**Kick-off: six-axis robot arm, 700 mm reach, 3 kg payload**

Our customer supplies machine builders, who will build this floor-standing arm into their own grinding cells and electronics handling cells. They have no room for a bulky arm, and loose cables get snagged or ground through. We plan for 300 arms a year.

**Work**
- Reach 700 mm from the waist axis to the wrist centre, with 3 kg on the flange. The load's centre of gravity may lie 50 mm ahead of the flange and 50 mm off its axis. In an emergency stop the load pulls with 90 N.
- Travel: waist and forearm roll ±150°; upper arm 95° forward and 65° back from upright; forearm 40° down and 105° up from level; wrist bend ±100°; flange ±300°.
- Speed: 180°/s at waist, shoulder and elbow, 270°/s at roll and bend, 400°/s at the flange.

**Fit**
- Base within 280 mm wide and 320 mm deep, with its connector but without the mating plug. The moving arm is at most 280 mm wide.
- At most 40 kg, so that two people can place it.
- Floor: four M12 bolts on a 200 mm square. Tool: ISO 9409-1-31.5-4-M5.
- The builder's cabinet holds six 200 V servo drives and a 24 V supply. One plug carries all the arm's power and signals.
- Two 4 mm air lines and an eight-pole M12 tool socket must be available on the arm.

**Surroundings and safety**
- Abrasive dust, sparks and knocks. No motor, transmission or cable may lie outside.
- Every joint must hold when power fails.
- Waist, shoulder and elbow need end stops that survive a runaway at full speed, load and reach.
- The arm must know its position after being unplugged. Anything with a shelf life must be changeable while the arm stays bolted down.

Layout, materials, processes and suppliers are open.

---

## What 3 kg at 700 mm asks of each joint

The load's centre lies 150 mm ahead of the wrist centre and 50 mm off the axis, so its lever about the wrist is √(150² + 50²) = 158 mm. About the shoulder, with the arm straight and the wrist bent so that the load lies farthest out, it is 300 + 328 + 158 = 786 mm. The load weighs 29.4 N.

- Shoulder: 29.4 × 0.786 = 23 N m from the load. I estimate 47 N m more from the arm itself, about 70 N m in all.
- Elbow: 29.4 × 0.486 = 14 N m, plus forearm and wrist.
- Roll and bend: 29.4 × 0.158 = 4.65 N m, plus the wrist.
- Flange: 29.4 × 0.05 = 1.5 N m.

The shoulder axis stands 74 mm ahead of the waist and 440 mm high. The upper arm is 300 mm long, and from elbow to wrist it is √(76² + 319²) = 328 mm. Reach is 74 + 300 + 328 = 702 mm.

## Keeping the motors inside 280 mm

| Choice | Alternative | Why it loses |
|---|---|---|
| Shoulder motor beside its axis, with a belt | Motor on the axis, outboard | Reducer seat at 87 mm plus a 138 mm motor, plus 125 mm on the other side: 350 mm wide |
| Elbow motor in the upper arm, with a belt | Motor on the axis, outboard | 77 + 110 + 110 = 297 mm wide |
| Bend motor in the forearm, with a belt | Motor on the axis | It ends at 47.5 + 96 = 143.5 mm, 76.5 mm outside the forearm |
| Roll axis 76 mm above the elbow axis | Both axes in one plane | The roll motor crosses the elbow axis and leaves the cables only 40 mm to turn in beside their bore |
| Arm held on both sides | Reducer side only | The far side gives a hollow bearing journal for the cables; without it they need another way through |

Waist, roll and flange motors lie in line with their reducers. The three belts run 1:1, on the left. The harness runs on the right.

## Six drives, from motor to joint

All reducers are strain wave gears. The available torque is the lower of the reducer's rating and motor torque × ratio × 0.7.

| Joint | Motor, ratio | Rated / peak, N m | Load to hold, N m | Speed, °/s |
|---|---|---|---|---|
| Waist | 400 W, 100 | 88.9 / 233 | none | 225 |
| Shoulder | 400 W, 100 | 87 / 204 | about 70 | 200 |
| Elbow | 200 W, 100 | 40 / 82 | 14 + forearm | 225 |
| Roll | 100 W, 80 | 17.9 / 43 | 4.65 + wrist | 300 |
| Bend | 100 W, 80 | 7.8 / 23 | 4.65 + wrist | 300 |
| Flange | 50 W, 50 | 5.4 / 16.8 | 1.5 | 450 |

The waist has only inertia to move. The load at full reach is 3 × 0.86² = 2.2 kg m²; reaching 225°/s in 0.2 s takes 2.2 × 3.93 / 0.2 = 43 N m, which leaves 190 N m of the peak for the arm and the rotor.

Roll and bend turn their motors at 300 × 80 / 6 = 4,000 rpm, and the other joints theirs at 3,330 to 3,750. The motors are rated at 3,000 rpm and peak at 4,500, so top speed is for short moves.

At its peak the shoulder belt pulls 204 / (100 × 0.7) / 0.0191 = 153 N. It is 15 mm wide with a 5 mm pitch.

In an emergency stop the load puts 90 × 0.158 = 14 N m on the bend joint, and 90 × 0.786 = 71 N m on the shoulder, whose peak is 204 N m. What the arm's own slowing adds there must be worked out before release. The load's centre lies √(68² + 50²) = 84 mm from the middle of the flange's crossed roller bearing. With radial and axial load together the bearing sees at most 90 + 0.45 × 90 + 2 × 90 × 0.084 / 0.0327, or about 0.6 kN, against a rating of 3.83 kN.

## The path from shoulder to floor

The waist reducer's bearing allows 313 N m of tilt. I estimate 255 N m in the worst pose, with the shoulder drive at its peak. The reducer stands on a 116 mm tower inside the pedestal, on a floor 12 mm thick. The turntable's floor is also 12 mm thick round its hub. I estimate at most 52 MPa in the pedestal's floor with the shoulder drive at its peak, under the 60 MPa that I allow the casting in steady duty. The turntable's stress is still to be calculated, and both need a test.

The left cheek carries the shoulder reducer on a 7 mm floor with ribs 10 mm wide. The rear rib rises flush with the reducer's boss, which leaves no notch there.

## Cables that turn with the arm

At the waist the harness rolls in two loops round the reducer. Their bend radius is about 45 mm, or 30 core diameters. A carrier turning at half speed draws the loops round, so no run is pushed. The roll joint has smaller loops, of about 21 mm. Shoulder and elbow pass the harness through 33 mm journal bores. At the bend joint, the flange motor's leads pass the 21 mm bore of a drum and coil round it.

One 72-pole connector carries power and signals, and the air has two unions beside it. Air lines and tool socket end on top of the elbow.

## Stopping a runaway

At shoulder and elbow a lug with two polyurethane pads runs in a track. I estimate 36 J and 14 J, taken within 6°. At the waist a lug strikes a loose 14 mm pin, which tilts into one of two pads. These pads are of 55 Shore D, like the shoulder's. At 95 Shore A they would take only 43 J of an estimated 50 J runaway, and the rest would wind up the arm; 55 Shore D is at least 1.5 times as stiff and takes 43 × 1.5 = 65 J over the same stroke. Pin, lug and pedestal must bear the higher force in a test at 225°/s. Roll has a pin in a slot. Bend and flange have no hard stop.

## What the pieces are made of

| Pieces | Material | Process |
|---|---|---|
| Pedestal, turntable, cheeks, arm plates and frame, elbow, forearm halves, wrist | A356, T6 | Sand cast, machined |
| Shoulder and forearm covers | A356, T6 | Sand cast, machined |
| Arm covers, elbow cap | PC-ABS V0 | Injection moulded |
| Seat rings, motor flanges, flange-motor adapter and centring ring | 6061-T6 | Turned |
| Journals, flange bearing housing and cap | 7075-T6 | Turned |
| Stop lugs; zero block | 7075-T6; 6061-T6 | Milled |
| Clamp rings of the flange drive | Stainless 304 | Laser cut, drilled |
| Battery board | FR4 | Etched, soldered |
| Input shafts | 42CrMo4 | Turned, ground |
| Tool flange | Stainless 303 | Turned, ground |
| Motor plates | 6061-T6 | Laser cut, tapped |
| Hood, bottom plate, hatch; connector plate | 5052-H32; DC01 steel | Laser cut; hood bent |
| Loop guide; carrier, drum, plug cradles | PETG; PA12 | Printed |
| Gaskets, foam seals | NBR, foam | Laser cut |

Sand cores form the closed rooms of pedestal, elbow and wrist, which a rigid die could not draw. Milling the pedestal from solid would start from 24.7 × 24.7 × 25.1 cm, or 41 kg. The castings have 1° of draft or more on most outer walls and 2 mm of stock on most machined faces. The moulded covers carry no load and are open trays that draw straight. 300 arms a year take 600 arm covers and 300 elbow caps; whether that repays the moulds needs a costing. One arm cover fits both sides, and so does one forearm cover.

Motors with brakes and absolute encoders, reducers, belts, bearings, lip seals and O-rings are bought.

## Building up the left, closing the right

1. Build the waist drive on the bench. Fit the stop and tie down the loops in the pedestal, then add the drive, carrier, guide, turntable and hood.
2. Build the left side link by link up to the elbow. Close it with the right arm plate and right cheek.
3. Tie the roll loops while that joint is open. Add roll drive, left forearm half, bend motor, wrist, right half, bend belt and flange drive.
4. Fit the shoulder and elbow motors with their belts. Each belt is tensioned by sliding its motor plate. Close the pedestal's windows and underside, set zero and fit the covers.

Belts are reached under the left covers; the bend motor's plate is loosened through a window under the right forearm cover. The encoder cells come out with a side hatch. The waist motor comes out downward, so the arm must be unbolted for it.

## Verdict on the brief

| Target | Verdict |
|---|---|
| Reach 700 mm | Met: 702 mm |
| 3 kg, 90 N in a stop | Holding: shoulder at about 80% of rating. Stop: open until the arm's share at the shoulder is known; to be tested |
| Travel | Met: ±170° waist and roll; 110° / 73°; 48° / 120°; ±115°; ±360° |
| Speed | Met as set: 200 to 225, 300 and 450°/s; duty at top speed to be tested |
| Base 280 × 320 mm | Met: 252 × 285 mm |
| Arm width 280 mm | Met: 250 mm |
| 40 kg | Met: 28 kg budget; my tally is nearer 32 kg, to be weighed |
| Floor, tool, cabinet, air and signal interfaces | Met: four 13 mm holes on a 200 mm square; four M5 on a 31.5 mm circle; six motors with their 24 V brakes and encoders, the tool socket and two earth leads on 70 of 72 poles; two 4 mm unions, eight-pole M12 socket |
| Nothing exposed; dust | Enclosed; sealing, and the moulded covers under sparks and knocks, to be tested |
| Hold without power | A brake on every motor; the shoulder's must be ordered for at least 70 / 100 = 0.7 N m; to be tested |
| End stops | To be tested; the waist is weakest, with pads for 65 J against an estimated 50 J |
| Position kept, cells changeable | Cells changeable: met, two on the hatch. How long they keep the position depends on the encoders' backup current, not yet known |

Trade-offs I accept:
- The roll loops bend cores at only 14 diameters, so their life needs a test.
- A waist emergency stop with the arm leaning back may put about 82 MPa into the castings. That is below yield but above the steady limit, so normal starts must take at least 0.1 s.
- Cast forearm covers resist sparks and knocks but add weight far out.

design.py (build123d, millimetres) builds the pieces and their assembly, and ends with product, the parts list, where each made piece names the folder of its shop programs. Its other words: bodies: what moves as one, the first standing still; joins: how the copies of a body hold; joints: a tree, each at 0 in the pose drawn; stops: copies that meet at the end of a range; couples: gears, screws, belts and cables; cables: drawn only; order: each copy with the way it comes from, and how far; show: about six seconds of the product at work; stands: false if it is held, hung or bolted down; mounted: what a wall, door or bench holds; bends: pressed aside as the other moves; yearly: how many are made in a year; spec: the ratings, loads, sizes and flows of such a product; drives: what moves each axis; tools: tool points with their payload. Part 1 of 5:

FILE: design.py
"""Six-axis industrial robot arm: 700 mm reach, 3 kg payload, servo motors, strain wave reducers and three toothed belts."""

import math
from collections import defaultdict
from functools import cache
from types import SimpleNamespace as Sizes

from build123d import *


# ---------------------------------------------------------------- axes
SHOULDER_AHEAD, SHOULDER_HIGH = 74, 440
UPPER_ARM, ELBOW_OFFSET, FOREARM, WRIST_TO_TOOL = 300, 76, 319, 100
J2 = Vector(-SHOULDER_AHEAD, 0, SHOULDER_HIGH)
J3 = J2 + (0, 0, UPPER_ARM)
J4 = J3 + (0, 0, ELBOW_OFFSET)
J5 = J4 + (-FOREARM, 0, 0)
SPEEDS = {"J1": 225, "J2": 200, "J3": 225, "J4": 300, "J5": 300, "J6": 450}
PAYLOAD = 3
RANGES = {"J1": [-170, 170], "J2": [-73, 110], "J3": [-48, 120], "J4": [-170, 170], "J5": [-115, 115], "J6": [-360, 360]}
OVERTRAVEL, PAD_GAP = 2, 1  # degrees from either end of a range to the stop of J1 or J4, and to the pad of J2 or J3

# ---------------------------------------------------------------- castings, screws and fits
WALL, COVER_WALL, COVER_RELIEF, MOULDED_WALL = 4, 3.5, 1, 2.5
STOCK = 2  # on machined faces
DRAFT, POCKET_DRAFT, BOSS_DRAFT = 1, 1.5, 2
EDGE = 3  # round on cast edges and pocket floors
LEAD_IN = 0.5
PLAY, GRIP, PRESS = 0.02, 0.006, 0.02  # off a pilot's diameter, on a bearing seat's, off that of a pressed pin's hole
GASKET, GASKET_GAP, FOAM, FOAM_GAP = 0.5, 0.4, 2, 1.25
FAR = 400  # a cutter comes from outside the piece
PITCH = {2.5: 0.45, 3: 0.5, 4: 0.7, 5: 0.8, 6: 1, 12: 1, 16: 1.5}
CLEAR = {2.5: 2.9, 3: 3.4, 4: 4.5, 5: 5.5, 6: 6.6, 8: 9}
HEAD = {2.5: 4.5, 3: 5.5, 4: 7, 5: 8.5, 6: 10}
SPOT_FACE = {2.5: 5, 3: 6.5, 4: 8, 5: 10, 6: 11}
KEY_SIZE = {2.5: 2, 3: 2.5, 4: 3, 5: 4, 6: 5}
COUNTERSINK = 2.24  # ISO 10642: a head's diameter over its thread's
WASHER, LOCK_WASHER = {4: (9, 0.8)}, (8, 0.8)  # ISO 7089; DIN 6798 A for M4, pressed flat
END_WASHER = {3: (12, 0.8), 4: (16, 2.5)}
KEYWAY = {2: (1.2, 1), 3: (1.8, 1.4), 4: (2.5, 1.8), 5: (3, 2.3)}  # DIN 6885: depth in the shaft and in the hub
DOWEL, DOWEL_LONG, INDEX_PIN, INDEX_DEEP = 5, 14, 3, 4  # dowels between castings; pins that clock the reducers
DOWEL_SLIDE, INDEX_HOLE = 1, 3.2  # the room of a second dowel along its slot; the hole that takes a clocking pin's free end
INDEX_SHALLOW = 3.5  # a clocking pin's seat in the wall on a flat unit's output: blind at J2 and J3, through at J5

# ---------------------------------------------------------------- bought drive units
FRAME_60 = Sizes(side=60, across=80, flange=8, pilot=50, pilot_high=3, circle=70, screw=5, long_screw=16, shaft=14, reach=30, key=5, key_long=20, end=4, brake=32, encoder=24, cable=6, hub=28, set_screw=(4, 5))
FRAME_40 = Sizes(side=40, across=54, flange=6.5, pilot=30, pilot_high=2.5, circle=46, screw=4, long_screw=14, shaft=8, reach=25, key=3, key_long=16, end=3, brake=26, encoder=16, cable=5, hub=18, set_screw=(3, 4))  # these motors come with a 3 mm key
KEY_START = 5  # from a motor's flange to its key
MOTORS = {
    400: Sizes(frame=FRAME_60, long=138, torque=1.27, amps=2.8, grams=1500),
    200: Sizes(frame=FRAME_60, long=110, torque=0.64, amps=1.6, grams=1100),
    100: Sizes(frame=FRAME_40, long=96, grommet=67, torque=0.32, amps=1.1, grams=600),
    50: Sizes(frame=FRAME_40, long=80, grommet=45.5, torque=0.16, amps=0.6, grams=480),
}
ENCODER_STEP, SOCKET_WALL, SOCKET_DEEP = 5, 1.5, 5
ANGLED_PLUG = Sizes(side=20, socket=3, aside=6, high=10.5, reach=18, screws=25, screw=2.5, ear=3)  # screwed on the rear of a 60 mm frame
# A 40 mm frame has two flying leads, each with a latching plug of 3 mm pitch: one for the phases and earth, one for the low voltages.
GROMMET, LEAD_PLUG = (10, 2), Sizes(long=25, socket=17, high=8.5, latch=2.5)
LEAD_PLUGS = {"power": Sizes(wide=10, aside=0, rating="2 x 3 ways with 4 crimp contacts, 600 V, 5 A"), "signal": Sizes(wide=16, aside=17.5, rating="2 x 5 ways with 9 crimp contacts for brake, encoder and screen, 2 A")}
CRADLE = Sizes(floor=3, long=8, wall=1.2, barb=0.5, play=0.1, screws=34)  # holds the two plugs of a motor
UNIT_PILOT_HIGH, WAVE_WEB, UNIT_GAP, RACE_GAP = 2.5, 2, 0.4, 0.05
EFFICIENCY, OVERLOAD = 0.7, 3  # of a reducer; a motor's peak torque over its rated one

# Belt joints: flat unit, input shaft, 1:1 belt. seat and motor_at count from the robot's middle plane to the left, the rest from the seat.
# long reaches the output's face, span the input shaft's inner bearing. The units are ordered with a pin hole in either face.
# The pulley sits on the shaft's stub, and the end screw clamps it against the shoulder behind: 45 mm2 at J2 and J3.
FLAT_UNITS = {
    "J2": Sizes(size=25, grade="high-torque", ratio=100, rated=87, peak=204, watts=400, grams=1310, seat=87, motor_at=84.5, flange=110, flange_high=18, out=85, long=34, span=30, circle=102, count=12, screw=4, long_screw=16, wall=6,
                out_circle=74, out_count=12, out_wall=6, wave=60, wave_long=16, ring=(89, 1.5), out_ring=(64, 1.5), bore=14, key=5, key_long=10, outer="6902", inner="6801", hub=12, sealed=True,
                pulley_at=13, pulley_long=19.5, recess=4.5, stub=12, stub_key=(4, 12), pitch=5, belt=15, centres=150),
    "J3": Sizes(size=20, ratio=100, rated=40, peak=82, watts=200, grams=810, seat=77, motor_at=75.5, flange=90, flange_high=15, out=70, long=29, span=26, circle=83, count=12, screw=3, long_screw=12, wall=6,
                out_circle=62, out_count=12, out_wall=6, wave=48, wave_long=14, ring=(73, 1.5), out_ring=(52, 1.5), bore=14, key=5, key_long=10, outer="6802", inner="6801", hub=10, sealed=True,
                pulley_at=11, pulley_long=13, recess=1, stub=12, stub_key=(4, 10), pitch=5, belt=9, centres=160),
    "J5": Sizes(size=14, ratio=80, rated=7.8, peak=23, watts=100, grams=380, seat=47.5, motor_at=36, flange=70, flange_high=12, out=50, long=23.5, span=19, circle=64, count=8, screw=3, long_screw=10, wall=4,
                out_circle=44, out_count=8, out_wall=3, wave=33, wave_long=10, ring=(54, 1.5), out_ring=(36, 1), bore=8, key=2, key_long=6, outer="6800", inner="686", hub=6, sealed=False,
                pulley_at=6.5, pulley_long=9, recess=2, stub=8, stub_key=(2, 6), pitch=3, belt=6, centres=132),
}

# In-line joints: motor, motor flange, seat ring, reducer. Levels count from the reducer's seat toward its output.
# The bearing of the J1 unit allows 313 N m of tilt. The J2 drive at its peak, speeding up its rotor, the arm and the load, puts 255 N m on it in the worst pose.
WAIST_UNIT = Sizes(size=32, grade="short", ratio=100, rated=96, peak=233, watts=400, grams=2400, flange=112, flange_high=24, body=95, body_high=39, race=12, out=85, long=43, pilot=None, circle=104, count=12, screw=4,
                   out_circle=74, out_count=12, out_screw=4, out_deep=11.5, out_wall=10, centre=30, wave=77, ring=(89, 1.5), out_ring=(64, 1.5))
ROLL_UNIT = Sizes(size=17, ratio=80, rated=22, peak=43, watts=100, grams=680, flange=79, flange_high=8, body=63, body_high=35, race=4, out=38, long=37, pilot=48, circle=71, count=6, screw=4,
                  out_circle=27, out_count=6, out_screw=5, out_deep=9.5, centre=10, wave=36, ring=(56, 1.5), out_ring=(14, 1.5))
# A motor comes out backward with its flange and its wave generator, which passes the ring's bore.
SEAT_RINGS = {
    "J1": Sizes(unit=WAIST_UNIT, outer=118, high=6, rim=3, recess=WAIST_UNIT.flange, floor=0, spigot=95, spigot_high=6, bore=79, circle=87, screw=4, flange=94, flange_high=6, pin=14, plug=(3, 15)),
    "J4": Sizes(unit=ROLL_UNIT, outer=79, high=12, rim=0, recess=ROLL_UNIT.pilot, floor=-2.7, spigot=63, spigot_high=2.5, bore=39, circle=52, screw=4, flange=62, flange_high=6, pin=20, plug=(0, 6)),
}

# J6 is built up from a cup component set and a crossed roller bearing. Levels count from J5 toward the tool.
CUP_SET = Sizes(size=14, ratio=50, rated=5.4, peak=18, watts=50, outer=50, wide=6, circle=44, count=6, screw=3, hole=3.5, teeth=35.6, long=18.5, boss=23, boss_high=3, centre=11, out_circle=17, out_count=6, hub=14)
CROSSED_ROLLERS = Sizes(bore=25, outer=41, wide=8, pitch=32.7, roller=3)
NOSE = Sizes(motor=45.5, spline=52, seat=65, adapter=76, spigot=58, flange=73, flange_high=11, body=56, end=94, bore=38, circle=65, count=8, turn=22.5, screw=4, pin=20, pilot_high=2, ring=(52, 1.5),
             cap_circle=48, cap_screw=2.5, cap_pilot=2.5, cap_ring=(41, 1), seal=(30, 37, 4), grease=82, throat=35, centring=(36, 4), motor_ring=(36, 1))
CLAMP_RING, CLAMP_THICK = 29, 1.5
# The cap bears on the bearing's outer ring alone, and stands clear of the housing by more than the ring's tolerance of 0.1.
# The shim on the inner ring is picked for each bearing, so that the ring stands NIP proud of the tool flange's foot.
CAP_GAP, SHIM, NIP = 0.3, 0.2, 0.03
COLLAR, END_FLOAT, PULLEY_HUB = 4, 0.2, 7.5
_, SEAL_OUTER, SEAL_WIDE = INPUT_SEAL = 15, 23, 3  # at J5 the rubber-sealed bearing keeps the grease in
GLAND = 0.78  # the depth of an O-ring's groove, in cords
SQUEEZE = 0.2  # how far seals, sleeves and wave washers are drawn into their seats
BEARINGS = {"6902": (15, 28, 7), "6802": (15, 24, 5), "6801": (12, 21, 5), "6800": (10, 19, 5), "686": (6, 13, 5), "6808": (40, 52, 7)}
THIN_BEARINGS = ("6808",)
CIRCLIPS = {14: Sizes(groove=13.4, wide_groove=1.1, thick=1, wide=2.1, lug=3.5, gap=3.3), 8: Sizes(groove=7.6, wide_groove=0.9, thick=0.8, wide=1.5, lug=3.2, gap=1.8)}  # DIN 471
PULLEY_TEETH = 24
HTD = {5: Sizes(line=0.572, back=1.168, groove=(2.2, 3.7, 3.1, 1.4), flange=43, rim=1.2, tooth=[(0.58, 1.94), (1.07, 1.61), (1.44, 0.97), (1.8, 0)]),
       3: Sizes(line=0.381, back=0.85, groove=(1.28, 2.1, 1.84, 0.85), flange=26, rim=0.9, tooth=[(0.33, 1.1), (0.62, 0.9), (0.83, 0.55), (1, 0)])}
PLATE, SLIDE = 6, 2.5  # motor plates: thickness, and travel each way for the belt's tension
MOTOR_PLATES = {60: Sizes(along=65, across=88, slots=(20, 38), corner=8), 40: Sizes(along=48, across=70, slots=(12, 28), corner=6)}

# Support side: hollow journals, counted from the middle plane to the right
JOURNALS = {
    "large": Sizes(seat=63, flange=92, flange_high=4, pilot=74, pilot_high=3, circle=83, count=6, turn=0, screw=4, bore=33, shoulder=43.5, bearing="6808", bearing_at=74, lip=46),
    "small": Sizes(seat=34, flange=74, flange_high=3, pilot=62, pilot_high=2.5, circle=68, count=4, turn=45, screw=3, bore=24, shoulder=43.5, bearing="6808", bearing_at=42, lip=46),
}
JOURNAL_WALL, WAVE_WASHER = 8, (51.6, 45, 0.6, 2.4)

# Hard stops. At J2 and J3 a lug on the fixed link, with a polyurethane pad at each end, runs in a track between two ribs of the moving link.
# The lug is sunk in a pocket, which takes the blow. angle places it, half the middles of its pads, way is the sense in which the joint turns; a pad's sizes are radial, axial and along the track.
# A runaway at full speed, load and reach brings 36 J to J2 and 14 J to J3, rotors included. Their pads (E 100 MPa) take that in under 6 degrees, before they fill their tracks or castings meet.
HARD_STOPS = {"J2": Sizes(radius=63, track=29, corner=5, lug=25, angle=108.5, half=26, way=1, pad=(22, 20, 24), screw=6, spread=8),
              "J3": Sizes(radius=53.5, track=13, corner=3, lug=10, angle=205, half=24, way=-1, pad=(10, 20, 19), screw=4, spread=8)}
LUG_HIGH, LUG_SUNK, LUG_WALL, TRACK_FLOOR, STOP_RIB = 21, 6, 12, 52, 11
# At J1 a lug of the turntable meets a loose pin, which tilts in its socket into one of two pads: 16 mm of stroke for 65 J.
WAIST_STOP = Sizes(radius=93, pin=14, long=70, foot=196.5, socket=16.5, tilt=15, pad=(14, 46, 24), pocket=17, box=81.5, lug=12)
ROLL_STOP = Sizes(radius=54.5, pin=4, long=12, sunk=8, slot=5, deep=3.5)  # at J4 a pin of the forearm runs in a slot of the elbow
FACE_SEALS = {"J1": Sizes(inner=209, outer=217, deep=3.5), "J4": Sizes(inner=97, outer=102, deep=3)}
JOINT_GAP = 1

# ---------------------------------------------------------------- pedestal: origin on the floor, on J1
FOOT, FOOT_HIGH, FOOT_CORNER, FOOT_PAD, FOOT_RELIEF = 246, 18, 16, 62, 5
FLOOR_BOLTS, FLOOR_HOLE, FLOOR_DOWEL = 200, 13, 6  # for M12
PEDESTAL_HIGH, NECK, NECK_LOW, FLARE = 251, 223, 236, 12
FLAT_KNEE, FLAT_BLEND, FLAT_LEAN = 105, 900, 4
FLUTE, FLUTE_ROUND = 80, 21
PEDESTAL_WALL, DECK_LOW, DECK_HIGH, TOWER, TOWER_TOP, TOWER_HEAD = 4.5, 197, 203, 116, 214, 198
WELL_MOUTH, WELL_LIP = 211, 5  # the lip on which the J1 face seal runs
TROUGH_FLOOR, TROUGH_UNDER, TROUGH_WALL = 160, 148, 4.5  # this floor carries the tower and the whole arm: 52 MPa at most when J2 gives its peak
LOOP_RADIUS, LOOP_SLOT, LOOP_CLIP_ANGLE, LOOP_TURN_ANGLE, LOOP_BEND = 68, (22, 56), 31, 122, 23.5  # cable loops round J1
CARRIER = Sizes(wall=2, play=0.4, outer=152, shelf=249.5, top=252, drum=66, turn=LOOP_TURN_ANGLE + 1)  # rides between the runs of the loops
SADDLE = Sizes(wide=10, high=4, reach=9, tunnel=1.7)  # a screw-on mount for a cable tie
GUIDE = Sizes(bore=156, wall=2, seat=205, top=266.5, circle=174, ear=12, ear_high=3)  # keeps the loops on their circle and away from the stop
REAR_FACE, REAR_PAD, REAR_WINDOW, REAR_PLATE, REAR_SCREWS, REAR_MIDDLE = 123.5, (104, 160), (78, 112), (100, 124), (88, 104), 96
BOTTOM_ARM, BOTTOM_END, BOTTOM_SCREWS, SHEET = 77, 120.5, 71, 1.5
PURGE_HIGH, ZERO_HOLE_HIGH, ZERO_HOLE, ZERO_BLOCK_HIGH, ZERO_BLOCK, ZERO_SCREWS, ZERO_NOTCH = 216, 201, 4, 181, (36, 14, 6), 24, 5
CONNECTOR = Sizes(flange=(43, 113, 5), body=(34, 93, 27), holes=(32, 103), cut_out=(35, 86), insert=14, lever=33)  # size 16B
AIR_INLETS, EARTH_STUD, REAR_SHEET = [(30.5, 108), (-30.5, 108)], (30.5, 80), 2
REAR_BOSS, REAR_BOSS_WIDE, EARTH_BOSS, EARTH_SEAT = REAR_FACE - 14, 9, (108, 22), 16
JAMB_WALL, JAMB_RECESS = 5, (94, 86)  # the jambs of both windows are cored out from behind
FEED_RIB, FEED_RIB_END = 10, 13  # through this rib the nearest foot feeds the earth boss as the casting freezes
BOARD, BOARD_THICK, BOARD_HOLES, BOARD_AT, STANDOFF = (44, 60), 1.6, (36, 52), (0, 124), 10  # on the hatch in the right side
CELL, CELL_LONG, CELLS_AT, STUD_LONG = 14.5, 50.5, [(0, 63), (0, 85)], 8  # ER14505
HOLDER = Sizes(long=56, wall=1.2, floor=1.5, mouth=13.5, jaw=20, ears=65, ear=8)

# ---------------------------------------------------------------- turntable: origin on the J1 output face
TABLE_Z = TOWER_TOP + SEAT_RINGS["J1"].high + WAIST_UNIT.long
TABLE_PROFILE = [(110.5, -11), (106.5, 47), (96.5, 70)]  # radius, level
TABLE_FOOT, TABLE_TOP = TABLE_PROFILE[0][1], TABLE_PROFILE[-1][1]
TABLE_HALF, TABLE_LEDGE = 74, 10.5
TABLE_CEILING, TABLE_FLOOR, TABLE_ROOF, TABLE_PILOT, TABLE_SKIRT, WAIST_TURN = 5, 13, 65.5, 3, 205, 15
TABLE_PAD = Sizes(high=4, flat=100, foot=132)  # thickens the floor round the hub, where it carries the whole arm's tilt
TABLE_DRUM, TABLE_DRUM_LOW, TABLE_DRUM_GAP = 122, -9, 80  # the inner wall of the loops' upper runs, open in front at their clips
TABLE_SLOT, TABLE_WINDOW, DRIVER_NOTCH = (-28, 42), (-50, 18, 42, 62), (-41, 32)
CHEEK_BOLT_X, CHEEK_BOLT_HIGH, CHEEK_BOLT_SEAT = 59, (36, 61), 82
HOOD_HIGH, HOOD_HUMP, HOOD_ENDS, HOOD_HALF, HOOD_SCREWS, HOOD_BEND = 15, (-24, 40), (-48, 60), TABLE_HALF - FOAM_GAP, (-39, 52, 40), 2

# ---------------------------------------------------------------- shoulder cheeks and their covers: origin on J2
CHEEK_R, CHEEK_LEAN, CHEEK_LOW, CHEEK_REAR, CHEEK_CHAMFER = 83.5, 27.5, -166, 144.5, 14
CHEEK_IN, CHEEK_RIM, SHOULDER_HALF = TABLE_HALF, 111, 125
CHEEK_SCREW_R, CHEEK_SCREW_ANGLES = 77.5, (57, 118, 179)
CHEEK_SCREWS_LOW = [(-54, -64), (0, -160), (135, -155), (138, -96), (91.5, -8)]
CHEEK_FLOOR, J2_MOTOR_X, CHEEK_WINDOW, CHEEK_RUN, CHEEK_CLIP_SEAT = 78, 8, (59, -129, 74, 42), (36, -136), 86
DRIVE_CHEEK_FLOOR, DRIVE_CHEEK_RIB, CHEEK_RIB = 81, 10, 4.5  # the left cheek takes the tilt of the J2 reducer, on a thicker floor and wider ribs
CHEEK_RIB_ANGLES, GUSSET_SLOPE = (-18, 87.5, 149, -112), 10  # the first rib is the rear one
ZERO_MARK_ANGLE, ZERO_MARK, ZERO_MARK_LONG, FINE_MARK = 133, 4, 12, 1.5  # each joint has a pair of marks

# ---------------------------------------------------------------- upper arm: origin on J2
ARM_R, ARM_TOP_R, FRAME_HALF, ARM_WAIST, ARM_HUB, FORK_HALF, ARM_RIM, ARM_HALF = 83, 67.5, 47, 63.5, 73, 74, 87, 110
FORK_FLOOR, FORK_ROUND = 179, 4
ARM_COVER_LOW, ARM_COVER_SIDE, ARM_COVER_FLAT = 99, 115, 35
ARM_SCREW_INSET, ARM_SCREW_ROWS = 5, (120, 204)
ARM_BOLTS, ARM_BOLT_SEAT, ARM_DOWEL = [(73, 54), (38, -61), (63, 165)], 58, (70, 88)
ARM_WINDOW, ARM_CLIP, ARM_CLIP_SEAT, MOTOR_CLIP_HIGH = (-11, 133, 62, 52), (-45, 209), 84.5, 92

# ---------------------------------------------------------------- elbow housing and cap: origin on J3
ELBOW_HALF, ELBOW_HUB_R, ELBOW_HUB = 67, 63, 72.5
ELBOW_FRONT, ELBOW_TOP, ELBOW_STEP, ELBOW_CHIN, ELBOW_CHAMFER = 88, 135.5, 16.5, 73, 20
ELBOW_CREASE, CHIN_HALF = 27, 65.5  # below the crease the front half of each side is set in
SEAM_TOP, SEAM_SLOPE, SEAM_LONG = -11, 57, 161  # the seam runs straight to the top
CAP_PROFILE = [(160, 24), (130, 43), (5.5, 8.5)]  # along the seam, above it
CAP_SCREWS, CAP_SEAT, CAP_RIM = (22, 148, 59.5), 3.5, 9
ELBOW_MARK = (68, 82)
WELL, WELL_SEAT, WELL_WALL = 97, 68, 10
ROLL_LOOP, ROLL_LIFT, ROLL_SLOT, ROLL_SLOT_ANGLE = 43.5, 3, 9, 25  # cable loops round J4
AIR_CLIP, TOOL_CLIP, ROLL_CLIP, ROLL_PLUGS = (42, -11), (-42, -11), (146.5, 22), (146.5, -22)  # two clips behind the well; a clip and the J4 plugs under the cap
AIR_OUTLETS, TOOL_SOCKET, OUTLET_SEAT = [(-42, 26), (-42, 47)], (-42, -38), 134  # on top

# ---------------------------------------------------------------- forearm: origin on J5
NOSE_R, ROOT_HALF_HIGH, FOREARM_TAPER, FOREARM_BLEND = 44, 59.5, 8, 1350
GAP_HALF, GAP_DEEP, FOREARM_RIM, FOREARM_HALF = 42, 78, 57, 67
ROOT_END, BAND_START = FOREARM - ELBOW_FRONT - JOINT_GAP, 215
FOREARM_SCREWS, FOREARM_NOSE_SCREW_R = [(66, 47.5), (198, 54.5)], 38.5
ROOT_FLOOR = FOREARM - WELL_SEAT - SEAT_RINGS["J4"].high - ROLL_UNIT.long
ROOT_FRONT, HALF_LIP, HALF_BOLT_SEAT = ROOT_FLOOR - 8, 11, 47
HALF_BOLTS, HALF_DOWELS, SERVICE_WINDOW = [(88, 42.5), (180, 49)], [(100, -44.5), (168, 49)], (86, -36, 182, 36)
LAP, LAP_BOLTS = 52, [(ROOT_FRONT + 4, z) for z in (14, 38)]  # the right half laps over the root and is bolted to it
CRADLE_AT, CRADLE_SEAT = (126, 43), 48  # where the leads of the J5 and J6 motors plug in
ROOT_SEAL = (52.5, 58.5)  # from and to what height a foam strip closes each wall of the right half against the root
DRUM = Sizes(outer=44, wall=1.5, foot=40, bore=21, stem=45, floor=54, top=61, exit=50, gap=(55, 100), tie=120, circle=32)  # turns with the wrist and carries the leads' coil

# ---------------------------------------------------------------- wrist: origin on J5
BARREL_R, BARREL_HALF, WRIST_NOSE_R, WRIST_NOSE, WRIST_BLEND = 42, 41, 37.8, 53.5, 5
WRIST_FLOOR, WRIST_NECK, MOTOR_ROOM = 28, 30, 1  # the cored floor, the end of the bored neck, and the least gap from the motor to a machined face
TOOL = Sizes(outer=40, high=9.5, recess=20, circle=31.5, screw=5, pin=5, deep=6)  # ISO 9409-1-31.5-4-M5


# ---------------------------------------------------------------- harness
CLIP_THICK, CLIP_WIDE, CLIP_FOOT, CLIP_SMALL, CLIP_LARGE = 1.3, 10, 6.5, 15, 19  # a wrap of rubber tape fills each clip round its bundle
CLIP_REACH = CLIP_LARGE / 2 + CLIP_FOOT
TIES = {"J1": Sizes(wide=3.6, thick=1.2, head=(6, 6.5, 4.5), head_at=0, span=13.6, high=15, radius=LOOP_RADIUS, turns=(180 - LOOP_CLIP_ANGLE, 180 + LOOP_CLIP_ANGLE)),
        "J4": Sizes(wide=2.5, thick=1, head=(4.7, 5, 3.6), head_at=0.5, hole=3, span=6.2, high=5.6, radius=ROLL_LOOP, turns=(-54, -126)),
        "J5": Sizes(wide=2.5, thick=1, head=(4.7, 5, 3.6), head_at=0, span=7.4, high=4.5)}
BULKHEAD_LONG, SOCKET_LONG, TERMINAL_LONG, TUBE = 18, 15, 17, 4
BEND = 3.2  # a cable's least radius, in diameters
LOOP_PITCH, LOOM_PITCH, LOOM_BEND = 5.8, 5.6, 21
MOTOR_LEAD, BACKUP_LEAD, COIL_OUTER, COIL_SLACK = 3, 2, 30.8, 20
COIL_LEVEL = DRUM.floor + (TIES["J5"].span + TIES["J5"].thick) / 2


# ================================================================ drawing aids
def sin(angle):
    return math.sin(math.radians(angle))


def cos(angle):
    return math.cos(math.radians(angle))


def tan(angle):
    return math.tan(math.radians(angle))


def polar(radius, angle, centre=(0, 0)):
    return centre[0] + radius * cos(angle), centre[1] + radius * sin(angle)


def ring(circle, count, turn=0, centre=(0, 0)):
    """Spots on a bolt circle."""
    return [polar(circle / 2, turn + 360 * k / count, centre) for k in range(count)]


def grid(wide, high, centre=(0, 0)):
    """The four corners of a rectangular hole pattern."""
    return [(centre[0] + a * wide / 2, centre[1] + b * high / 2) for a, b in ((1, 1), (-1, 1), (-1, -1), (1, -1))]


def fore_and_aft(spots):
    return [(way * u, v) for u, v in spots for way in (-1, 1)]


def above_and_below(spots):
    return [(u, way * v) for u, v in spots for way in (1, -1)]


class View:
    """A side of a piece: spots (u, v) lie in it, and levels count from the origin toward the eye."""

    def __init__(self, u, v, eye, origin=(0, 0, 0)):
        self.u, self.v, self.eye, self.origin = Vector(u), Vector(v), Vector(eye), Vector(origin)
        self.hand = round(self.eye.cross(self.u).dot(self.v))

    def point(self, level, spot=(0, 0)):
        return self.origin + self.u * spot[0] + self.v * spot[1] + self.eye * level

    def plane(self, level, spot=(0, 0), turn=0):
        return Plane(self.point(level, spot), x_dir=self.u * cos(turn) + self.v * sin(turn), z_dir=self.eye)

    def at(self, level, spot=(0, 0), turn=0):
        return Location(self.plane(level, spot, turn))

    def about(self, origin):
        return View(self.u, self.v, self.eye, self.origin + origin)

    def behind(self):
        return View(self.u, self.v, -self.eye, self.origin)

    def turned(self, angle=0):
        """The right-handed view whose spots are the x and y of a piece placed with this turn."""
        u = self.u * cos(angle) + self.v * sin(angle)
        return View(u, self.eye.cross(u), self.eye, self.origin)

    def facing(self, near, far):
        """The view in which level near lies above level far, and both levels in it."""
        return (self, near, far) if near > far else (self.behind(), -near, -far)


TOP = View((1, 0, 0), (0, 1, 0), (0, 0, 1))
LEFT = View((1, 0, 0), (0, 0, 1), (0, -1, 0))
RIGHT = LEFT.behind()
FRONT = View((0, 1, 0), (0, 0, 1), (-1, 0, 0))
REAR = FRONT.behind()


# An outline is a list of corners (u, v, fillet radius), counter-clockwise.
def rect(u0, v0, u1, v1, r=0):
    return [(u1, v0, r), (u1, v1, r), (u0, v1, r), (u0, v0, r)]


def centred(u, v, wide, high, r=0):
    return rect(u - wide / 2, v - high / 2, u + wide / 2, v + high / 2, r)


def round_end(r, first, last, centre=(0, 0)):
    """Two corners whose fillets make one arc about centre."""
    quarter = (last - first) / 4
    return [(*polar(r / cos(quarter), first + k * quarter, centre), r) for k in (1, 3)]


def long_hole(a, b, wide):
    angle = math.degrees(math.atan2(b[1] - a[1], b[0] - a[0]))
    return round_end(wide / 2, angle - 90, angle + 90, b) + round_end(wide / 2, angle + 90, angle + 270, a)


def turned_by(outline, angle):
    return [(u * cos(angle) - v * sin(angle), u * sin(angle) + v * cos(angle), r) for u, v, r in outline]


def sector(radius, wide, first, last, beyond=0, r=0):
    """A piece of a ring; its ends are square and lie a distance beyond the angles first and last."""
    inner, outer, count = radius - wide / 2, radius + wide / 2, math.ceil((last - first) / 90)
    step = (last - first) / count
    arc = lambda size: [(*polar(size / cos(step / 2), first + (k + 0.5) * step), size) for k in range(count)]
    return [*turned_by([(inner, -beyond, r), (outer, -beyond, r)], first), *arc(outer), *turned_by([(outer, beyond, r), (inner, beyond, r)], last), *arc(inner)[::-1]]


def legs(outline):
    """For each corner: its point, radius, the ways to both neighbours, and half the angle between them."""
    for before, (u, v, r), after in zip(outline[-1:] + outline[:-1], outline, outline[1:] + outline[:1]):
        point = Vector(u, v)
        back, on = (Vector(*before[:2]) - point).normalized(), (Vector(*after[:2]) - point).normalized()
        yield point, r, back, on, back.get_angle(on) / 2


def inset(outline, by, least=1):
    moved = []
    for point, r, back, on, half in legs(outline):
        convex = 1 if on.cross(back).Z > 0 else -1
        point += (back + on).normalized() * (convex * by / sin(half))
        moved.append((point.X, point.Y, max(r - convex * by, least)))
    return moved


def arcs(outline):
    """Start, middle and end of each corner's fillet."""
    return [(p + back * (r / tan(half)), p + (back + on).normalized() * (r / sin(half) - r), p + on * (r / tan(half))) for p, r, back, on, half in legs(outline)]


def sketch(outline, hand=1):
    fillets = arcs([(u, hand * v, r) for u, v, r in outline[::hand]])
    with BuildSketch() as shape:
        with BuildLine():
            for (start, middle, end), following in zip(fillets, fillets[1:] + fillets[:1]):
                if (end - start).length > 1e-6:
                    ThreePointArc(start, middle, end)
                if (following[0] - end).length > 1e-6:
                    Line(end, following[0])
        make_face()
    return shape.sketch


def block(view, outline, base, tip, draft=DRAFT, edge=0):
    """An outline extruded from level base to level tip, with draft and a round on its far edges."""
    view, tip, base = view.facing(tip, base)
    with BuildPart() as body:
        extrude(sketch(outline, view.hand), amount=tip - base, taper=draft)
        if edge:
            fillet(body.faces().sort_by(Axis.Z)[-1].edges(), edge)
    return view.at(base) * body.part


def bosses(view, spots, d, base, tip, draft=BOSS_DRAFT, edge=0):
    """Round bosses that are d across at their tips."""
    view, tip, base = view.facing(tip, base)
    with BuildPart() as boss:
        if draft:
            Cone(d / 2 + (tip - base) * tan(draft), d / 2, tip - base, align=UP)
        else:
            Cylinder(d / 2, tip - base, align=UP)
        if edge:
            fillet(boss.faces().sort_by(Axis.Z)[-1].edges(), edge)
    return [view.at(base, spot) * boss.part for spot in spots]


def turned(section):
    """A section of (radius, z) points, revolved about z."""
    with BuildPart() as body:
        with BuildSketch(Plane.XZ):
            Polygon(*section, align=None)
        revolve(axis=Axis.Z)
    return body.part


def tube(inner, outer, low, high):
    return turned([(inner / 2, low), (outer / 2, low), (outer / 2, high), (inner / 2, high)])


def creases(part, low, high):
    """The edges between two heights at which faces meet at an angle."""
    normals = defaultdict(list)
    for side in part.faces():
        for edge in side.edges().filter_by(lambda edge: low < (edge @ 0.5).Z < high):
            normals[edge].append(side.normal_at(edge @ 0.5))
    return [edge for edge, found in normals.items() if found[0].get_angle(found[-1]) > 3]


def hollow(room, *standing):
    """A cast pocket: the room, less the bosses and ribs that stand in it."""
    with BuildPart() as pocket:
        add(room)
        for solids in standing:
            add(solids, mode=Mode.SUBTRACT)
    return pocket.part


UP, DOWN, CENTRE = (Align.CENTER, Align.CENTER, Align.MIN), (Align.CENTER, Align.CENTER, Align.MAX), [(0, 0)]

# ================================================================ machined features
# Each cuts the piece that is being built, from level start to level end, and is listed in FEATURES for the programs.
FEATURES = []


def feature(kind, view, start, end, **sizes):
    view, start, end = view.facing(start, end)
    FEATURES.append(Sizes(kind=kind, view=view, start=start, end=end, **sizes))
    return view, start, end


def cut_round(view, spots, section):
    cutter = turned(section)
    add([view.at(0, spot) * cutter for spot in spots], mode=Mode.SUBTRACT)


def face(view, start, end):
    view, start, end = feature("face", view, start, end)
    split(bisect_by=view.plane(end), keep=Keep.BOTTOM)


def profile(view, outline, start, end):
    view, start, end = feature("profile", view, start, end, outline=outline)
    add(block(view, outline, -FAR, FAR, 0), mode=Mode.INTERSECT)


def pocket(view, outline, start, end):
    view, start, end = feature("pocket", view, start, end, outline=outline)
    add(block(view, outline, end, FAR, 0), mode=Mode.SUBTRACT)


def track(view, outline, wide, start, end):
    """A slot that is curved or has slanted ends, for a stop."""
    view, start, end = feature("track", view, start, end, outline=outline, wide=wide)
    add(block(view, outline, end, FAR, 0), mode=Mode.SUBTRACT)


def bore(view, d, start, end, fit=False, island=0, spot=(0, 0)):
    """A round recess, or a ring round an island. A fit is H7 and has a lead-in."""
    view, start, end = feature("bore", view, start, end, d=d, fit=fit, island=island, spots=[spot])
    mouth = [(d / 2, start - LEAD_IN), (d / 2 + LEAD_IN, start), (d / 2 + LEAD_IN, start + LEAD_IN), (d / 2, start + LEAD_IN)] if fit else []
    cut_round(view, [spot], [(island / 2, end), (d / 2, end), *mouth, (d / 2, FAR), (island / 2, FAR)])


def spigot(view, d, around, start, end):
    """A pilot of diameter d with a lead-in, left standing on a face that is cut out to diameter around."""
    view, start, end = feature("spigot", view, start, end, d=around, island=d, fit=False, spots=CENTRE)
    cut_round(view, CENTRE, [(d / 2, end), (around / 2, end), (around / 2, FAR), (0, FAR), (0, start), (d / 2 - LEAD_IN, start), (d / 2, start - LEAD_IN)])


def holes(view, spots, d, start, end, kind="drill", point_angle=140):
    """kind: "drill", "ream" (H7) or "flat" (a spot face or counterbore)."""
    view, start, end = feature(kind, view, start, end, d=d, spots=spots)
    drill, drilled = (round(d - 0.2, 1), end - 1) if kind == "ream" else (d, end)
    point = 0 if kind == "flat" else drill / 2 / tan(point_angle / 2)
    step = [(drill / 2, drilled), (drill / 2, end)] if kind == "ream" else []
    cut_round(view, spots, [(0, drilled - point), *step, (d / 2, end), (d / 2, FAR), (0, FAR)])


def tapped(view, spots, size, start, end):
    """Threads from start to end; the drill goes two pitches deeper."""
    view, start, end = feature("tap", view, start, end, d=size, spots=spots)
    core, drilled = (size - PITCH[size]) / 2, end - 2 * PITCH[size]
    cut_round(view, spots, [(0, drilled - core * tan(20)), (core, drilled), (core, end), (size / 2, end), (size / 2, FAR), (0, FAR)])


def countersunk(view, spots, size, start, end):
    view, start, end = feature("countersink", view, start, end, d=CLEAR[size], head=COUNTERSINK * size + 0.2, spots=spots)
    r, rim = CLEAR[size] / 2, (COUNTERSINK * size + 0.2) / 2
    cut_round(view, spots, [(0, end), (r, end), (r, start - rim + r), (rim, start), (0, start)])


def screw_seats(view, spots, size, start, seat, end):
    """Clearance holes with a spot face or counterbore down to seat."""
    holes(view, spots, SPOT_FACE[size], start, seat, "flat")
    holes(view, spots, CLEAR[size], seat, end)


# ---------------------------------------------------------------- the faces that every joint of a kind has
def index_spot(circle, count, turn=0):
    """The pin that clocks a reducer stands between two of its screws."""
    return [polar(circle / 2, turn + 180 / count)]


def dowel_seats(view, spots, start, end):
    """The first of two dowels enters a reamed hole, the second a slot that points at the first."""
    first, second = spots
    angle = math.degrees(math.atan2(second[1] - first[1], second[0] - first[0]))
    holes(view, [first], DOWEL, start, end, "ream")
    pocket(view, long_hole(*ring(DOWEL_SLIDE, 2, angle, second), DOWEL), start, end)


def tie_spots(joint):
    tie = TIES[joint]
    return [polar(tie.radius + way * tie.span / 2, turn) for turn in tie.turns for way in (1, -1)]


def zero_mark(radius, angle=ZERO_MARK_ANGLE, deep=1.5):
    """A notch in a rim."""
    inner = radius - deep + ZERO_MARK / 2
    return long_hole(polar(inner, angle), polar(inner + 4.5, angle), ZERO_MARK)


def flat_unit_seat(joint, inner_face, outer_face, view=LEFT):
    """In the fixed link: the reducer's pilot and screws, and the seats of the input shaft's bearing and seal."""
    unit = FLAT_UNITS[joint]
    shaft, outer, wide = BEARINGS[unit.outer]
    bore(view, unit.flange, inner_face, unit.seat, fit=True)
    bore(view, outer, unit.seat, unit.seat + wide, fit=True)
    bore(view, shaft + 5, unit.seat + wide, unit.seat + unit.hub + STOCK + 1)
    if outer - 4 > shaft + 5:  # the shoulder touches the outer ring only
        bore(view, outer - 4, unit.seat + wide, unit.seat + wide + 0.5)
    if unit.sealed:
        bore(view, SEAL_OUTER, unit.seat + unit.hub, unit.seat + unit.hub - SEAL_WIDE, fit=True)
    screw_seats(view, ring(unit.circle, unit.count), unit.screw, outer_face, unit.seat + unit.wall, unit.seat - 1)
    holes(view, index_spot(unit.circle, unit.count), INDEX_PIN - PRESS, unit.seat, unit.seat + INDEX_DEEP, "ream")


def flat_unit_boss(joint, floor, top, wall=WALL):
    unit = FLAT_UNITS[joint]
    return bosses(LEFT, CENTRE, unit.flange + 2 * wall, floor, unit.seat + unit.wall + 1, edge=1), bosses(LEFT, CENTRE, BEARINGS[unit.outer][1] + 2 * WALL + 2, floor, top)


def output_seat(joint, start):
    """In the moving link: the pilot for the reducer's output, its screws and pin, and the raised seat of the input shaft's second bearing."""
    unit = FLAT_UNITS[joint]
    level, raised, (_, outer, wide) = unit.seat - unit.long, unit.seat - unit.span, BEARINGS[unit.inner]
    bore(LEFT, outer + 3 * WALL, start, raised)
    bore(LEFT, unit.out, start, level, fit=True, island=outer + 2 * WALL)
    bore(LEFT, outer, raised, raised - wide - END_FLOAT, fit=True)
    bore(LEFT, outer - 4, raised - wide - END_FLOAT, raised - wide - 0.7)
    holes(LEFT, index_spot(unit.out_circle, unit.out_count), INDEX_PIN - PRESS, level, level - INDEX_SHALLOW, "ream")
    if unit.out_wall > unit.screw:
        holes(LEFT, ring(unit.out_circle, unit.out_count), CLEAR[unit.screw], level, output_screw_face(joint) - 3)
    else:
        countersunk(LEFT, ring(unit.out_circle, unit.out_count), unit.screw, output_screw_face(joint), level + 1)


def output_screw_face(joint):
    unit = FLAT_UNITS[joint]
    return unit.seat - unit.long - unit.out_wall


def output_pin_sunk(joint):
    return min(INDEX_SHALLOW, FLAT_UNITS[joint].out_wall)


def journal_seat(size, recess, start, end):
    """In the moving link: the face, pilot and threads for a journal."""
    journal = JOURNALS[size]
    bore(RIGHT, recess, start, journal.seat)
    bore(RIGHT, journal.pilot, journal.seat, end, fit=True)
    tapped(RIGHT, ring(journal.circle, journal.count, journal.turn), journal.screw, journal.seat, journal.seat - JOURNAL_WALL - 2.5 * PITCH[journal.screw])


def bearing_floor(size):
    journal = JOURNALS[size]
    return journal.bearing_at + BEARINGS[journal.bearing][2] + WAVE_WASHER[3]


def support_seat(size, view=RIGHT):
    """In the fixed link: the floating seat of a journal's bearing and its wave washer."""
    journal = JOURNALS[size]
    bore(view, BEARINGS[journal.bearing][1], journal.bearing_at, bearing_floor(size), fit=True)
    bore(view, journal.lip, bearing_floor(size) + 5, bearing_floor(size) - 1)


def support_boss(size, floor):
    return bosses(RIGHT, CENTRE, BEARINGS[JOURNALS[size].bearing][1] + 2 * WALL + 1, floor, bearing_floor(size) + 2, edge=1)


def track_ends(joint):
    """Where the middles of the lug's two pads stand in the moving link when they touch the ribs."""
    stop, (low, high) = HARD_STOPS[joint], RANGES[joint]
    first, last = sorted(stop.angle - stop.way * end for end in (low - PAD_GAP, high + PAD_GAP))
    return first - stop.half, last + stop.half


def stop_track(joint, start):
    stop = HARD_STOPS[joint]
    track(RIGHT, sector(stop.radius, stop.track, *track_ends(joint), stop.pad[2] / 2, stop.corner), stop.track, start, TRACK_FLOOR)


def track_form(joint, more, base, tip):
    """A track grown by more all round, with draft from level base to level tip: the bed that is cast under it, or the groove that is cast in it."""
    stop, (first, last), way = HARD_STOPS[joint], track_ends(joint), math.copysign(1, base - tip)
    beyond, far = stop.pad[2] / 2 + more, FAR / 4
    ends = [block(RIGHT, turned_by(rect(0, v0, far, v1), end), tip - way, base + way, BOSS_DRAFT) for end, v0, v1 in ((first, -far, -beyond), (last, beyond, far))]
    return hollow(bosses(RIGHT, CENTRE, 2 * (stop.radius + more) + stop.track, base, tip), bosses(RIGHT, CENTRE, 2 * (stop.radius - more) - stop.track, tip - way, base + way), *ends)


def track_bed(joint, base):
    return track_form(joint, WALL, base, TRACK_FLOOR - WALL)


def track_groove(joint, top):
    return track_form(joint, -STOCK - 1, top + 1, TRACK_FLOOR + STOCK)


def stop_ribs(joint, base, tip):
    stop = HARD_STOPS[joint]
    near, far = stop.pad[2] / 2 - STOCK, stop.pad[2] / 2 + STOP_RIB
    inner, outer = stop.radius - stop.track / 2 - WALL, stop.radius + stop.track / 2 + 1
    return [block(RIGHT, turned_by(rect(inner, v0, outer, v1, 2), end), base, tip) for end, (v0, v1) in zip(track_ends(joint), ((-far, -near), (near, far)))]


def lug_spots(joint, angle=0):
    stop = HARD_STOPS[joint]
    return [polar(stop.radius, angle + way * stop.spread) for way in (1, -1)]


def lug_outline(joint, angle=0):
    """Its ends lie square to the two pads."""
    stop = HARD_STOPS[joint]
    end = turned_by([(stop.radius + way * stop.lug / 2, -stop.pad[2] / 2, 1.5) for way in (1, -1)], stop.half)
    return turned_by(end + [(u, -v, r) for u, v, r in end[::-1]], angle)


def lug_boss(joint, base, inner_face):
    """It runs out into the link's rim."""
    stop, ((_, half, _), (inner, *_), *_) = HARD_STOPS[joint], lug_outline(joint)
    return block(RIGHT, turned_by(rect(inner - WALL, -half - WALL, stop.radius + 2 * stop.track, half + WALL, 6), stop.angle), base, inner_face + LUG_WALL + STOCK, BOSS_DRAFT, 1)


def lug_seat(joint, view, inner_face):
    angle, ((outer, *_), (inner, *_), *_) = HARD_STOPS[joint].angle, lug_outline(joint)
    track(view, lug_outline(joint, angle), outer - inner, inner_face, inner_face + LUG_SUNK)
    screw_seats(view, lug_spots(joint, angle), HARD_STOPS[joint].screw, inner_face + LUG_WALL + STOCK, inner_face + LUG_WALL, inner_face + LUG_SUNK - 1)


def plate_screws(side, centre, upright):
    along, across = MOTOR_PLATES[side].slots
    return grid(2 * across, 2 * along, centre) if upright else grid(2 * along, 2 * across, centre)


def cradle_screws(spot, turn=0):
    return ring(CRADLE.screws, 2, turn, spot)


def motor_window(centre):
    return centred(*centre, FRAME_60.side + 3, FRAME_60.side + 2 * SLIDE + 1, 7)


# ================================================================ pedestal
FLAT_AT_KNEE = FOOT / 2 - FLAT_KNEE * tan(DRAFT)
PEDESTAL_FRONT = View((0, 1, 0), (sin(FLAT_LEAN), 0, cos(FLAT_LEAN)), (-cos(FLAT_LEAN), 0, sin(FLAT_LEAN)), (-FLAT_AT_KNEE, 0, FLAT_KNEE))

PURGE_SPOT, ZERO_HOLE_SPOT, ZERO_BLOCK_SPOT = [(0, high - FLAT_KNEE) for high in (PURGE_HIGH, ZERO_HOLE_HIGH, ZERO_BLOCK_HIGH)]
ZERO_SCREW_SPOTS = fore_and_aft([(ZERO_SCREWS / 2, ZERO_BLOCK_SPOT[1])])
REAR_SCREW_SPOTS = grid(*REAR_SCREWS, (0, REAR_MIDDLE))
BOTTOM_SCREW_SPOTS = grid(2 * BOTTOM_SCREWS, 2 * BOTTOM_SCREWS)
LOOP_CLIP_SPOTS = [polar(LOOP_RADIUS - CLIP_SMALL / 2 - CLIP_FOOT, 180 + way * LOOP_CLIP_ANGLE) for way in (1, -1)]
SADDLE_SCREW_SPOTS = [polar(SADDLE.reach, turn + way * 90, polar(LOOP_RADIUS, turn)) for turn, way in zip(TIES["J1"].turns, (-1, 1))]
GUIDE_SCREW_SPOTS, WINDOW_SIDES = ring(GUIDE.circle, 4, 45), (REAR, RIGHT)
STOP_POCKET = centred(WAIST_STOP.radius, 0, WAIST_STOP.pocket, WAIST_STOP.pin + 2 * WAIST_STOP.pad[2], 5)


def cross(arm, end, r):
    return [corner for angle in (0, 90, 180, 270) for corner in turned_by([(end, -arm, r), (end, arm, r), (arm, arm, 1)], angle)]


def pedestal_form(wall, low, high):
    """A cone with a short neck, cut by four leaning flats and four corner flutes; with a wall, the room inside it."""
    neck, ledge = NECK / 2 - wall, FOOT_HIGH + 1
    flat_low, flat_top = FOOT / 2 - wall - low * tan(DRAFT), FLAT_AT_KNEE - wall - (NECK_LOW + 1 - FLAT_KNEE) * tan(FLAT_LEAN)
    half = [(flat_low, low, 0), (FLAT_AT_KNEE - wall, FLAT_KNEE, FLAT_BLEND), (flat_top, NECK_LOW + 1, 0), (FOOT, NECK_LOW + 1, 0), (FOOT, FAR, 0)]
    flats = half + [(-u, v, r) for u, v, r in half[::-1]]
    top = [(neck, NECK_LOW), (neck - (high - NECK_LOW) * tan(DRAFT), high)] if high > NECK_LOW else [(neck + (NECK_LOW - high) * tan(FLARE), high)]
    floor = low - 1 if wall else FOOT_HIGH
    rise = (high + 1 - floor) * tan(DRAFT)
    with BuildPart() as form:
        add(turned([(0, low), (FOOT, low), (FOOT, ledge), (neck + (NECK_LOW - ledge) * tan(FLARE), ledge), *top, (0, high)]))
        for view in (LEFT, FRONT):
            add(block(view, flats, -FOOT, FOOT, 0), mode=Mode.INTERSECT)
        flute = block(TOP, rect(FLUTE - wall - rise, FLUTE - wall - rise, FOOT, FOOT, FLUTE_ROUND + wall + rise), high + 1, floor, edge=0 if wall else EDGE + 1)
        with PolarLocations(0, 4):
            add(flute, mode=Mode.SUBTRACT)
        if not wall:
            fillet([e for e in form.edges() if min(abs(e.center().X), abs(e.center().Y)) > FOOT / 2 - 1], FOOT_CORNER)
            off_flute = lambda point: flute.distance_to((abs(point.X), abs(point.Y), point.Z)) > 0.05
            fillet([e for e in creases(form.part, FOOT_HIGH - 0.1, NECK_LOW - 1) if off_flute(e @ 0.5)], EDGE)
            fillet(creases(form.part, FOOT_HIGH - 0.1, NECK_LOW - 1), EDGE)
    return form.part


def stop_box(low, high):
    half = WAIST_STOP.pin / 2 + WAIST_STOP.pad[2] + WALL + 1
    return block(TOP, rect(WAIST_STOP.box - (high - low) * tan(DRAFT), -half - 1, NECK, half + 1, 4), low, high)


@cache
def pedestal_outside():
    with BuildPart() as body:
        add(pedestal_form(0, -STOCK, PEDESTAL_HIGH + STOCK))
        pad = [(REAR_PAD[0] / 2 + REAR_PAD[1] * tan(DRAFT), -STOCK, 0), (REAR_PAD[0] / 2, REAR_PAD[1], 14)]
        add([block(side, pad + [(-u, v, r) for u, v, r in pad[::-1]], FLUTE + 10, REAR_FACE, 0) for side in WINDOW_SIDES])
    return body.part


@cache
def pedestal_well():
    """The upper core: the well round the reducer's tower and the box of the stop, with a trough for the cable loops."""
    top, lip, deck = PEDESTAL_HIGH + STOCK + 1, PEDESTAL_HIGH - WELL_LIP, NECK / 2 - PEDESTAL_WALL
    trough = GUIDE.bore / 2 - (DECK_HIGH - TROUGH_FLOOR) * tan(DRAFT)
    with BuildPart() as well:
        add(turned([(0, TROUGH_FLOOR), (trough, TROUGH_FLOOR), (GUIDE.bore / 2, DECK_HIGH), (deck, DECK_HIGH), (deck + (top - DECK_HIGH) / 2, top), (0, top)]))
        add(pedestal_form(PEDESTAL_WALL, 0, lip), mode=Mode.INTERSECT)
        add(bosses(TOP, CENTRE, WELL_MOUTH, top, lip - 1))
        add(bosses(TOP, CENTRE, TOWER, TROUGH_FLOOR - 1, TOWER_TOP + STOCK, DRAFT), mode=Mode.SUBTRACT)
        fillet(well.faces().sort_by(Axis.Z)[0].edges(), EDGE)
        add(block(PEDESTAL_FRONT, long_hole(ZERO_HOLE_SPOT, PURGE_SPOT, 14), -1, -9, edge=2), mode=Mode.SUBTRACT)
        add([stop_box(DECK_LOW, top + 1), *bosses(TOP, GUIDE_SCREW_SPOTS, GUIDE.ear, DECK_HIGH - 1, GUIDE.seat + STOCK)], mode=Mode.SUBTRACT)
    return well.part


@cache
def pedestal_room():
    """The main core: the room under the deck and in the tower, the slot for the cables and both windows."""
    with BuildPart() as room:
        add(pedestal_form(PEDESTAL_WALL, -STOCK - 1, DECK_LOW))
        add(bosses(TOP, CENTRE, GUIDE.bore + 2 * TROUGH_WALL, DECK_LOW + 1, TROUGH_UNDER, DRAFT, EDGE), mode=Mode.SUBTRACT)
        fillet(room.faces().sort_by(Axis.Z)[-1].inner_wires()[0].edges(), 2 * EDGE)
        under_stop = block(TOP, rect(GUIDE.bore / 2 - 2, -WAIST_STOP.socket, FOOT / 2, WAIST_STOP.socket), DECK_LOW + 1, DECK_LOW - 15, 0)
        add(hollow(under_stop, Pos(-1, 0, WAIST_STOP.foot - 5 - DECK_LOW) * room.part), mode=Mode.SUBTRACT)
        add(bosses(TOP, CENTRE, TOWER - 2 * TROUGH_WALL, TROUGH_UNDER - 1, TOWER_HEAD, DRAFT, EDGE))
        add(bosses(TOP, CENTRE, SEAT_RINGS["J1"].spigot - 2 * STOCK - 1, TOWER_HEAD - 1, TOWER_TOP + STOCK + 1))
        add(block(TOP, sector(LOOP_RADIUS, 16, 180 - LOOP_CLIP_ANGLE + 12, 180 + LOOP_CLIP_ANGLE - 12, 6, 5), TROUGH_UNDER - 1, TROUGH_FLOOR + EDGE + 1, BOSS_DRAFT))
        add([block(TOP, long_hole((u, v), (1.25 * u, 1.25 * v), 15), -STOCK - 2, FOOT_HIGH - 1, edge=2) for u, v in BOTTOM_SCREW_SPOTS], mode=Mode.SUBTRACT)
        add(block(TOP, long_hole(EARTH_BOSS, (FOOT / 2, EARTH_BOSS[1]), 12), EARTH_SEAT - STOCK, EARTH_SEAT + 10), mode=Mode.SUBTRACT)
        feed = long_hole((EARTH_BOSS[1], EARTH_SEAT + 4), (FLUTE, FEED_RIB_END), FEED_RIB)
        add(block(REAR, feed, FOOT / 2 - STOCK, FOOT / 2 - FEED_RIB, BOSS_DRAFT, 2), mode=Mode.SUBTRACT)
        add(block(PEDESTAL_FRONT, centred(0, ZERO_BLOCK_SPOT[1] + 8, ZERO_BLOCK[0] + 2, 32, 6), -1, -10, edge=2), mode=Mode.SUBTRACT)
        for side in WINDOW_SIDES:
            add(block(side, centred(0, REAR_MIDDLE, *JAMB_RECESS, 6), REAR_BOSS, REAR_FACE - JAMB_WALL, POCKET_DRAFT, EDGE))
            add(bosses(side, REAR_SCREW_SPOTS, REAR_BOSS_WIDE, REAR_FACE, REAR_BOSS), mode=Mode.SUBTRACT)
            add(block(side, centred(0, REAR_MIDDLE, *REAR_WINDOW, 12), FLUTE + 10, REAR_FACE + 1, 0))
    return room.part


@cache
def make_pedestal():
    unit = WAIST_UNIT
    with BuildPart() as pedestal:
        add(pedestal_outside())
        add([pedestal_well(), pedestal_room()], mode=Mode.SUBTRACT)
        face(TOP, -STOCK, 0)
        for wide, high in ((FOOT_PAD, FOOT / 2 + 15), (FOOT / 2 + 15, FOOT_PAD)):
            pocket(TOP, centred(0, 0, 2 * wide, 2 * high), 0, FOOT_RELIEF)
        for wide, high in ((BOTTOM_ARM + 1, BOTTOM_END + 0.5), (BOTTOM_END + 0.5, BOTTOM_ARM + 1)):
            pocket(TOP, centred(0, 0, 2 * wide, 2 * high, 5.5), 0, FOOT_RELIEF)
        holes(TOP, grid(FLOOR_BOLTS, FLOOR_BOLTS), FLOOR_HOLE, 0, FOOT_HIGH + 1)
        holes(TOP, above_and_below([(-FLOOR_BOLTS / 2 - 14, FLOOR_BOLTS / 2 - 13)]), FLOOR_DOWEL, 0, 10, "ream")
        tapped(TOP, BOTTOM_SCREW_SPOTS, 4, FOOT_RELIEF, FOOT_RELIEF + 8)
        holes(TOP, [EARTH_BOSS], 14, EARTH_SEAT - STOCK, EARTH_SEAT, "flat")
        tapped(TOP, [EARTH_BOSS], 4, EARTH_SEAT, EARTH_SEAT + 12)
        tapped(TOP, SADDLE_SCREW_SPOTS, 3, TROUGH_UNDER, TROUGH_FLOOR + 1.5)
        face(TOP, PEDESTAL_HIGH + STOCK, PEDESTAL_HIGH)
        bore(TOP, TOWER + 4, TOWER_TOP + STOCK, TOWER_TOP)
        bore(TOP, SEAT_RINGS["J1"].spigot, TOWER_TOP, TOWER_HEAD - 1, fit=True)
        pocket(TOP, STOP_POCKET, PEDESTAL_HIGH, DECK_HIGH)
        pocket(TOP, zero_mark(NECK / 2, 0, 1), PEDESTAL_HIGH, PEDESTAL_HIGH - 8)
        holes(TOP, [(WAIST_STOP.radius, 0)], WAIST_STOP.socket, DECK_HIGH, WAIST_STOP.foot - 1.5, "flat")
        tapped(TOP, ring(unit.circle, unit.count, WAIST_TURN), unit.screw, TOWER_TOP, TOWER_TOP - 12.5)
        holes(TOP, index_spot(unit.circle, unit.count, WAIST_TURN), INDEX_HOLE, TOWER_TOP, TOWER_TOP - INDEX_DEEP - 0.5)
        holes(TOP, GUIDE_SCREW_SPOTS, GUIDE.ear + 2, GUIDE.seat + STOCK, GUIDE.seat, "flat")
        tapped(TOP, GUIDE_SCREW_SPOTS, 4, GUIDE.seat, DECK_LOW - 2)
        for side in WINDOW_SIDES:
            tapped(side, REAR_SCREW_SPOTS, 4, REAR_FACE, REAR_FACE - 9)
        tapped(PEDESTAL_FRONT, [PURGE_SPOT], 5, 0, -11)
        holes(PEDESTAL_FRONT, [ZERO_HOLE_SPOT], ZERO_HOLE, 0, -5, point_angle=118)
        tapped(PEDESTAL_FRONT, ZERO_SCREW_SPOTS, 4, 0, -12)
    return pedestal.part


@cache
def make_loop_guide():
    """A drum round the J1 cable loops, with four ears."""
    with BuildPart() as guide:
        add(tube(GUIDE.bore, GUIDE.bore + 2 * GUIDE.wall, 0, GUIDE.top - GUIDE.seat))
        with BuildSketch():
            with PolarLocations(0, 4, 45):
                add(sketch(long_hole((GUIDE.bore / 2, 0), (GUIDE.circle / 2, 0), GUIDE.ear)))
            Circle(GUIDE.bore / 2, mode=Mode.SUBTRACT)
        extrude(amount=GUIDE.ear_high)
        with Locations(GUIDE_SCREW_SPOTS):
            Hole(CLEAR[4] / 2)
    return guide.part


@cache
def make_loop_carrier():
    """A sleeve that turns on the J1 seat ring and covers the reducer's screws, a shelf under the loops' upper runs, and a drum in the U of each loop.
    The loop that the turntable pulls takes it round at half speed, and it draws the other loop after it, so that no run is pushed."""
    seat, wall = SEAT_RINGS["J1"], CARRIER.wall
    bore, ledge, rest, rim = seat.outer / 2 + CARRIER.play, seat.recess / 2 + 2 * CARRIER.play, TOWER_TOP + seat.high + seat.rim, CARRIER.outer / 2
    middle = [(0, CARRIER.shelf - CARRIER.play - CARRIER.drum / 2)]
    with BuildPart() as drum:
        add(tube(2 * bore + wall, CARRIER.outer, TROUGH_FLOOR, CARRIER.top))
        add(bosses(FRONT, middle, CARRIER.drum, 0, NECK, 0), mode=Mode.INTERSECT)
        add(bosses(FRONT, middle, CARRIER.drum - 3 * wall, 0, NECK, 0), mode=Mode.SUBTRACT)
    with BuildPart() as carrier:
        add(turned([(bore, TOWER_TOP + 1 + LEAD_IN), (bore + LEAD_IN, TOWER_TOP + 1), (bore + wall, TOWER_TOP + 1), (bore + wall, CARRIER.top), (bore, CARRIER.top),
                    (bore, rest + wall), (ledge, rest + wall), (ledge, rest), (bore, rest)]))
        add(block(TOP, sector((bore + 1.5 + rim) / 2, rim - bore - 1.5, 180 - CARRIER.turn, 180 + CARRIER.turn), CARRIER.shelf - wall, CARRIER.shelf, 0))
        add([Rot(0, 0, way * CARRIER.turn) * drum.part for way in (1, -1)])
    return carrier.part


# ================================================================ turntable
CHEEK_BOLT_SPOTS = fore_and_aft([(CHEEK_BOLT_X, high) for high in CHEEK_BOLT_HIGH])
CHEEK_DOWEL_SPOTS = fore_and_aft([(CHEEK_BOLT_X, sum(CHEEK_BOLT_HIGH) / 2)])
HOOD_SCREW_SPOTS = above_and_below([(x, HOOD_SCREWS[2]) for x in HOOD_SCREWS[:2]])
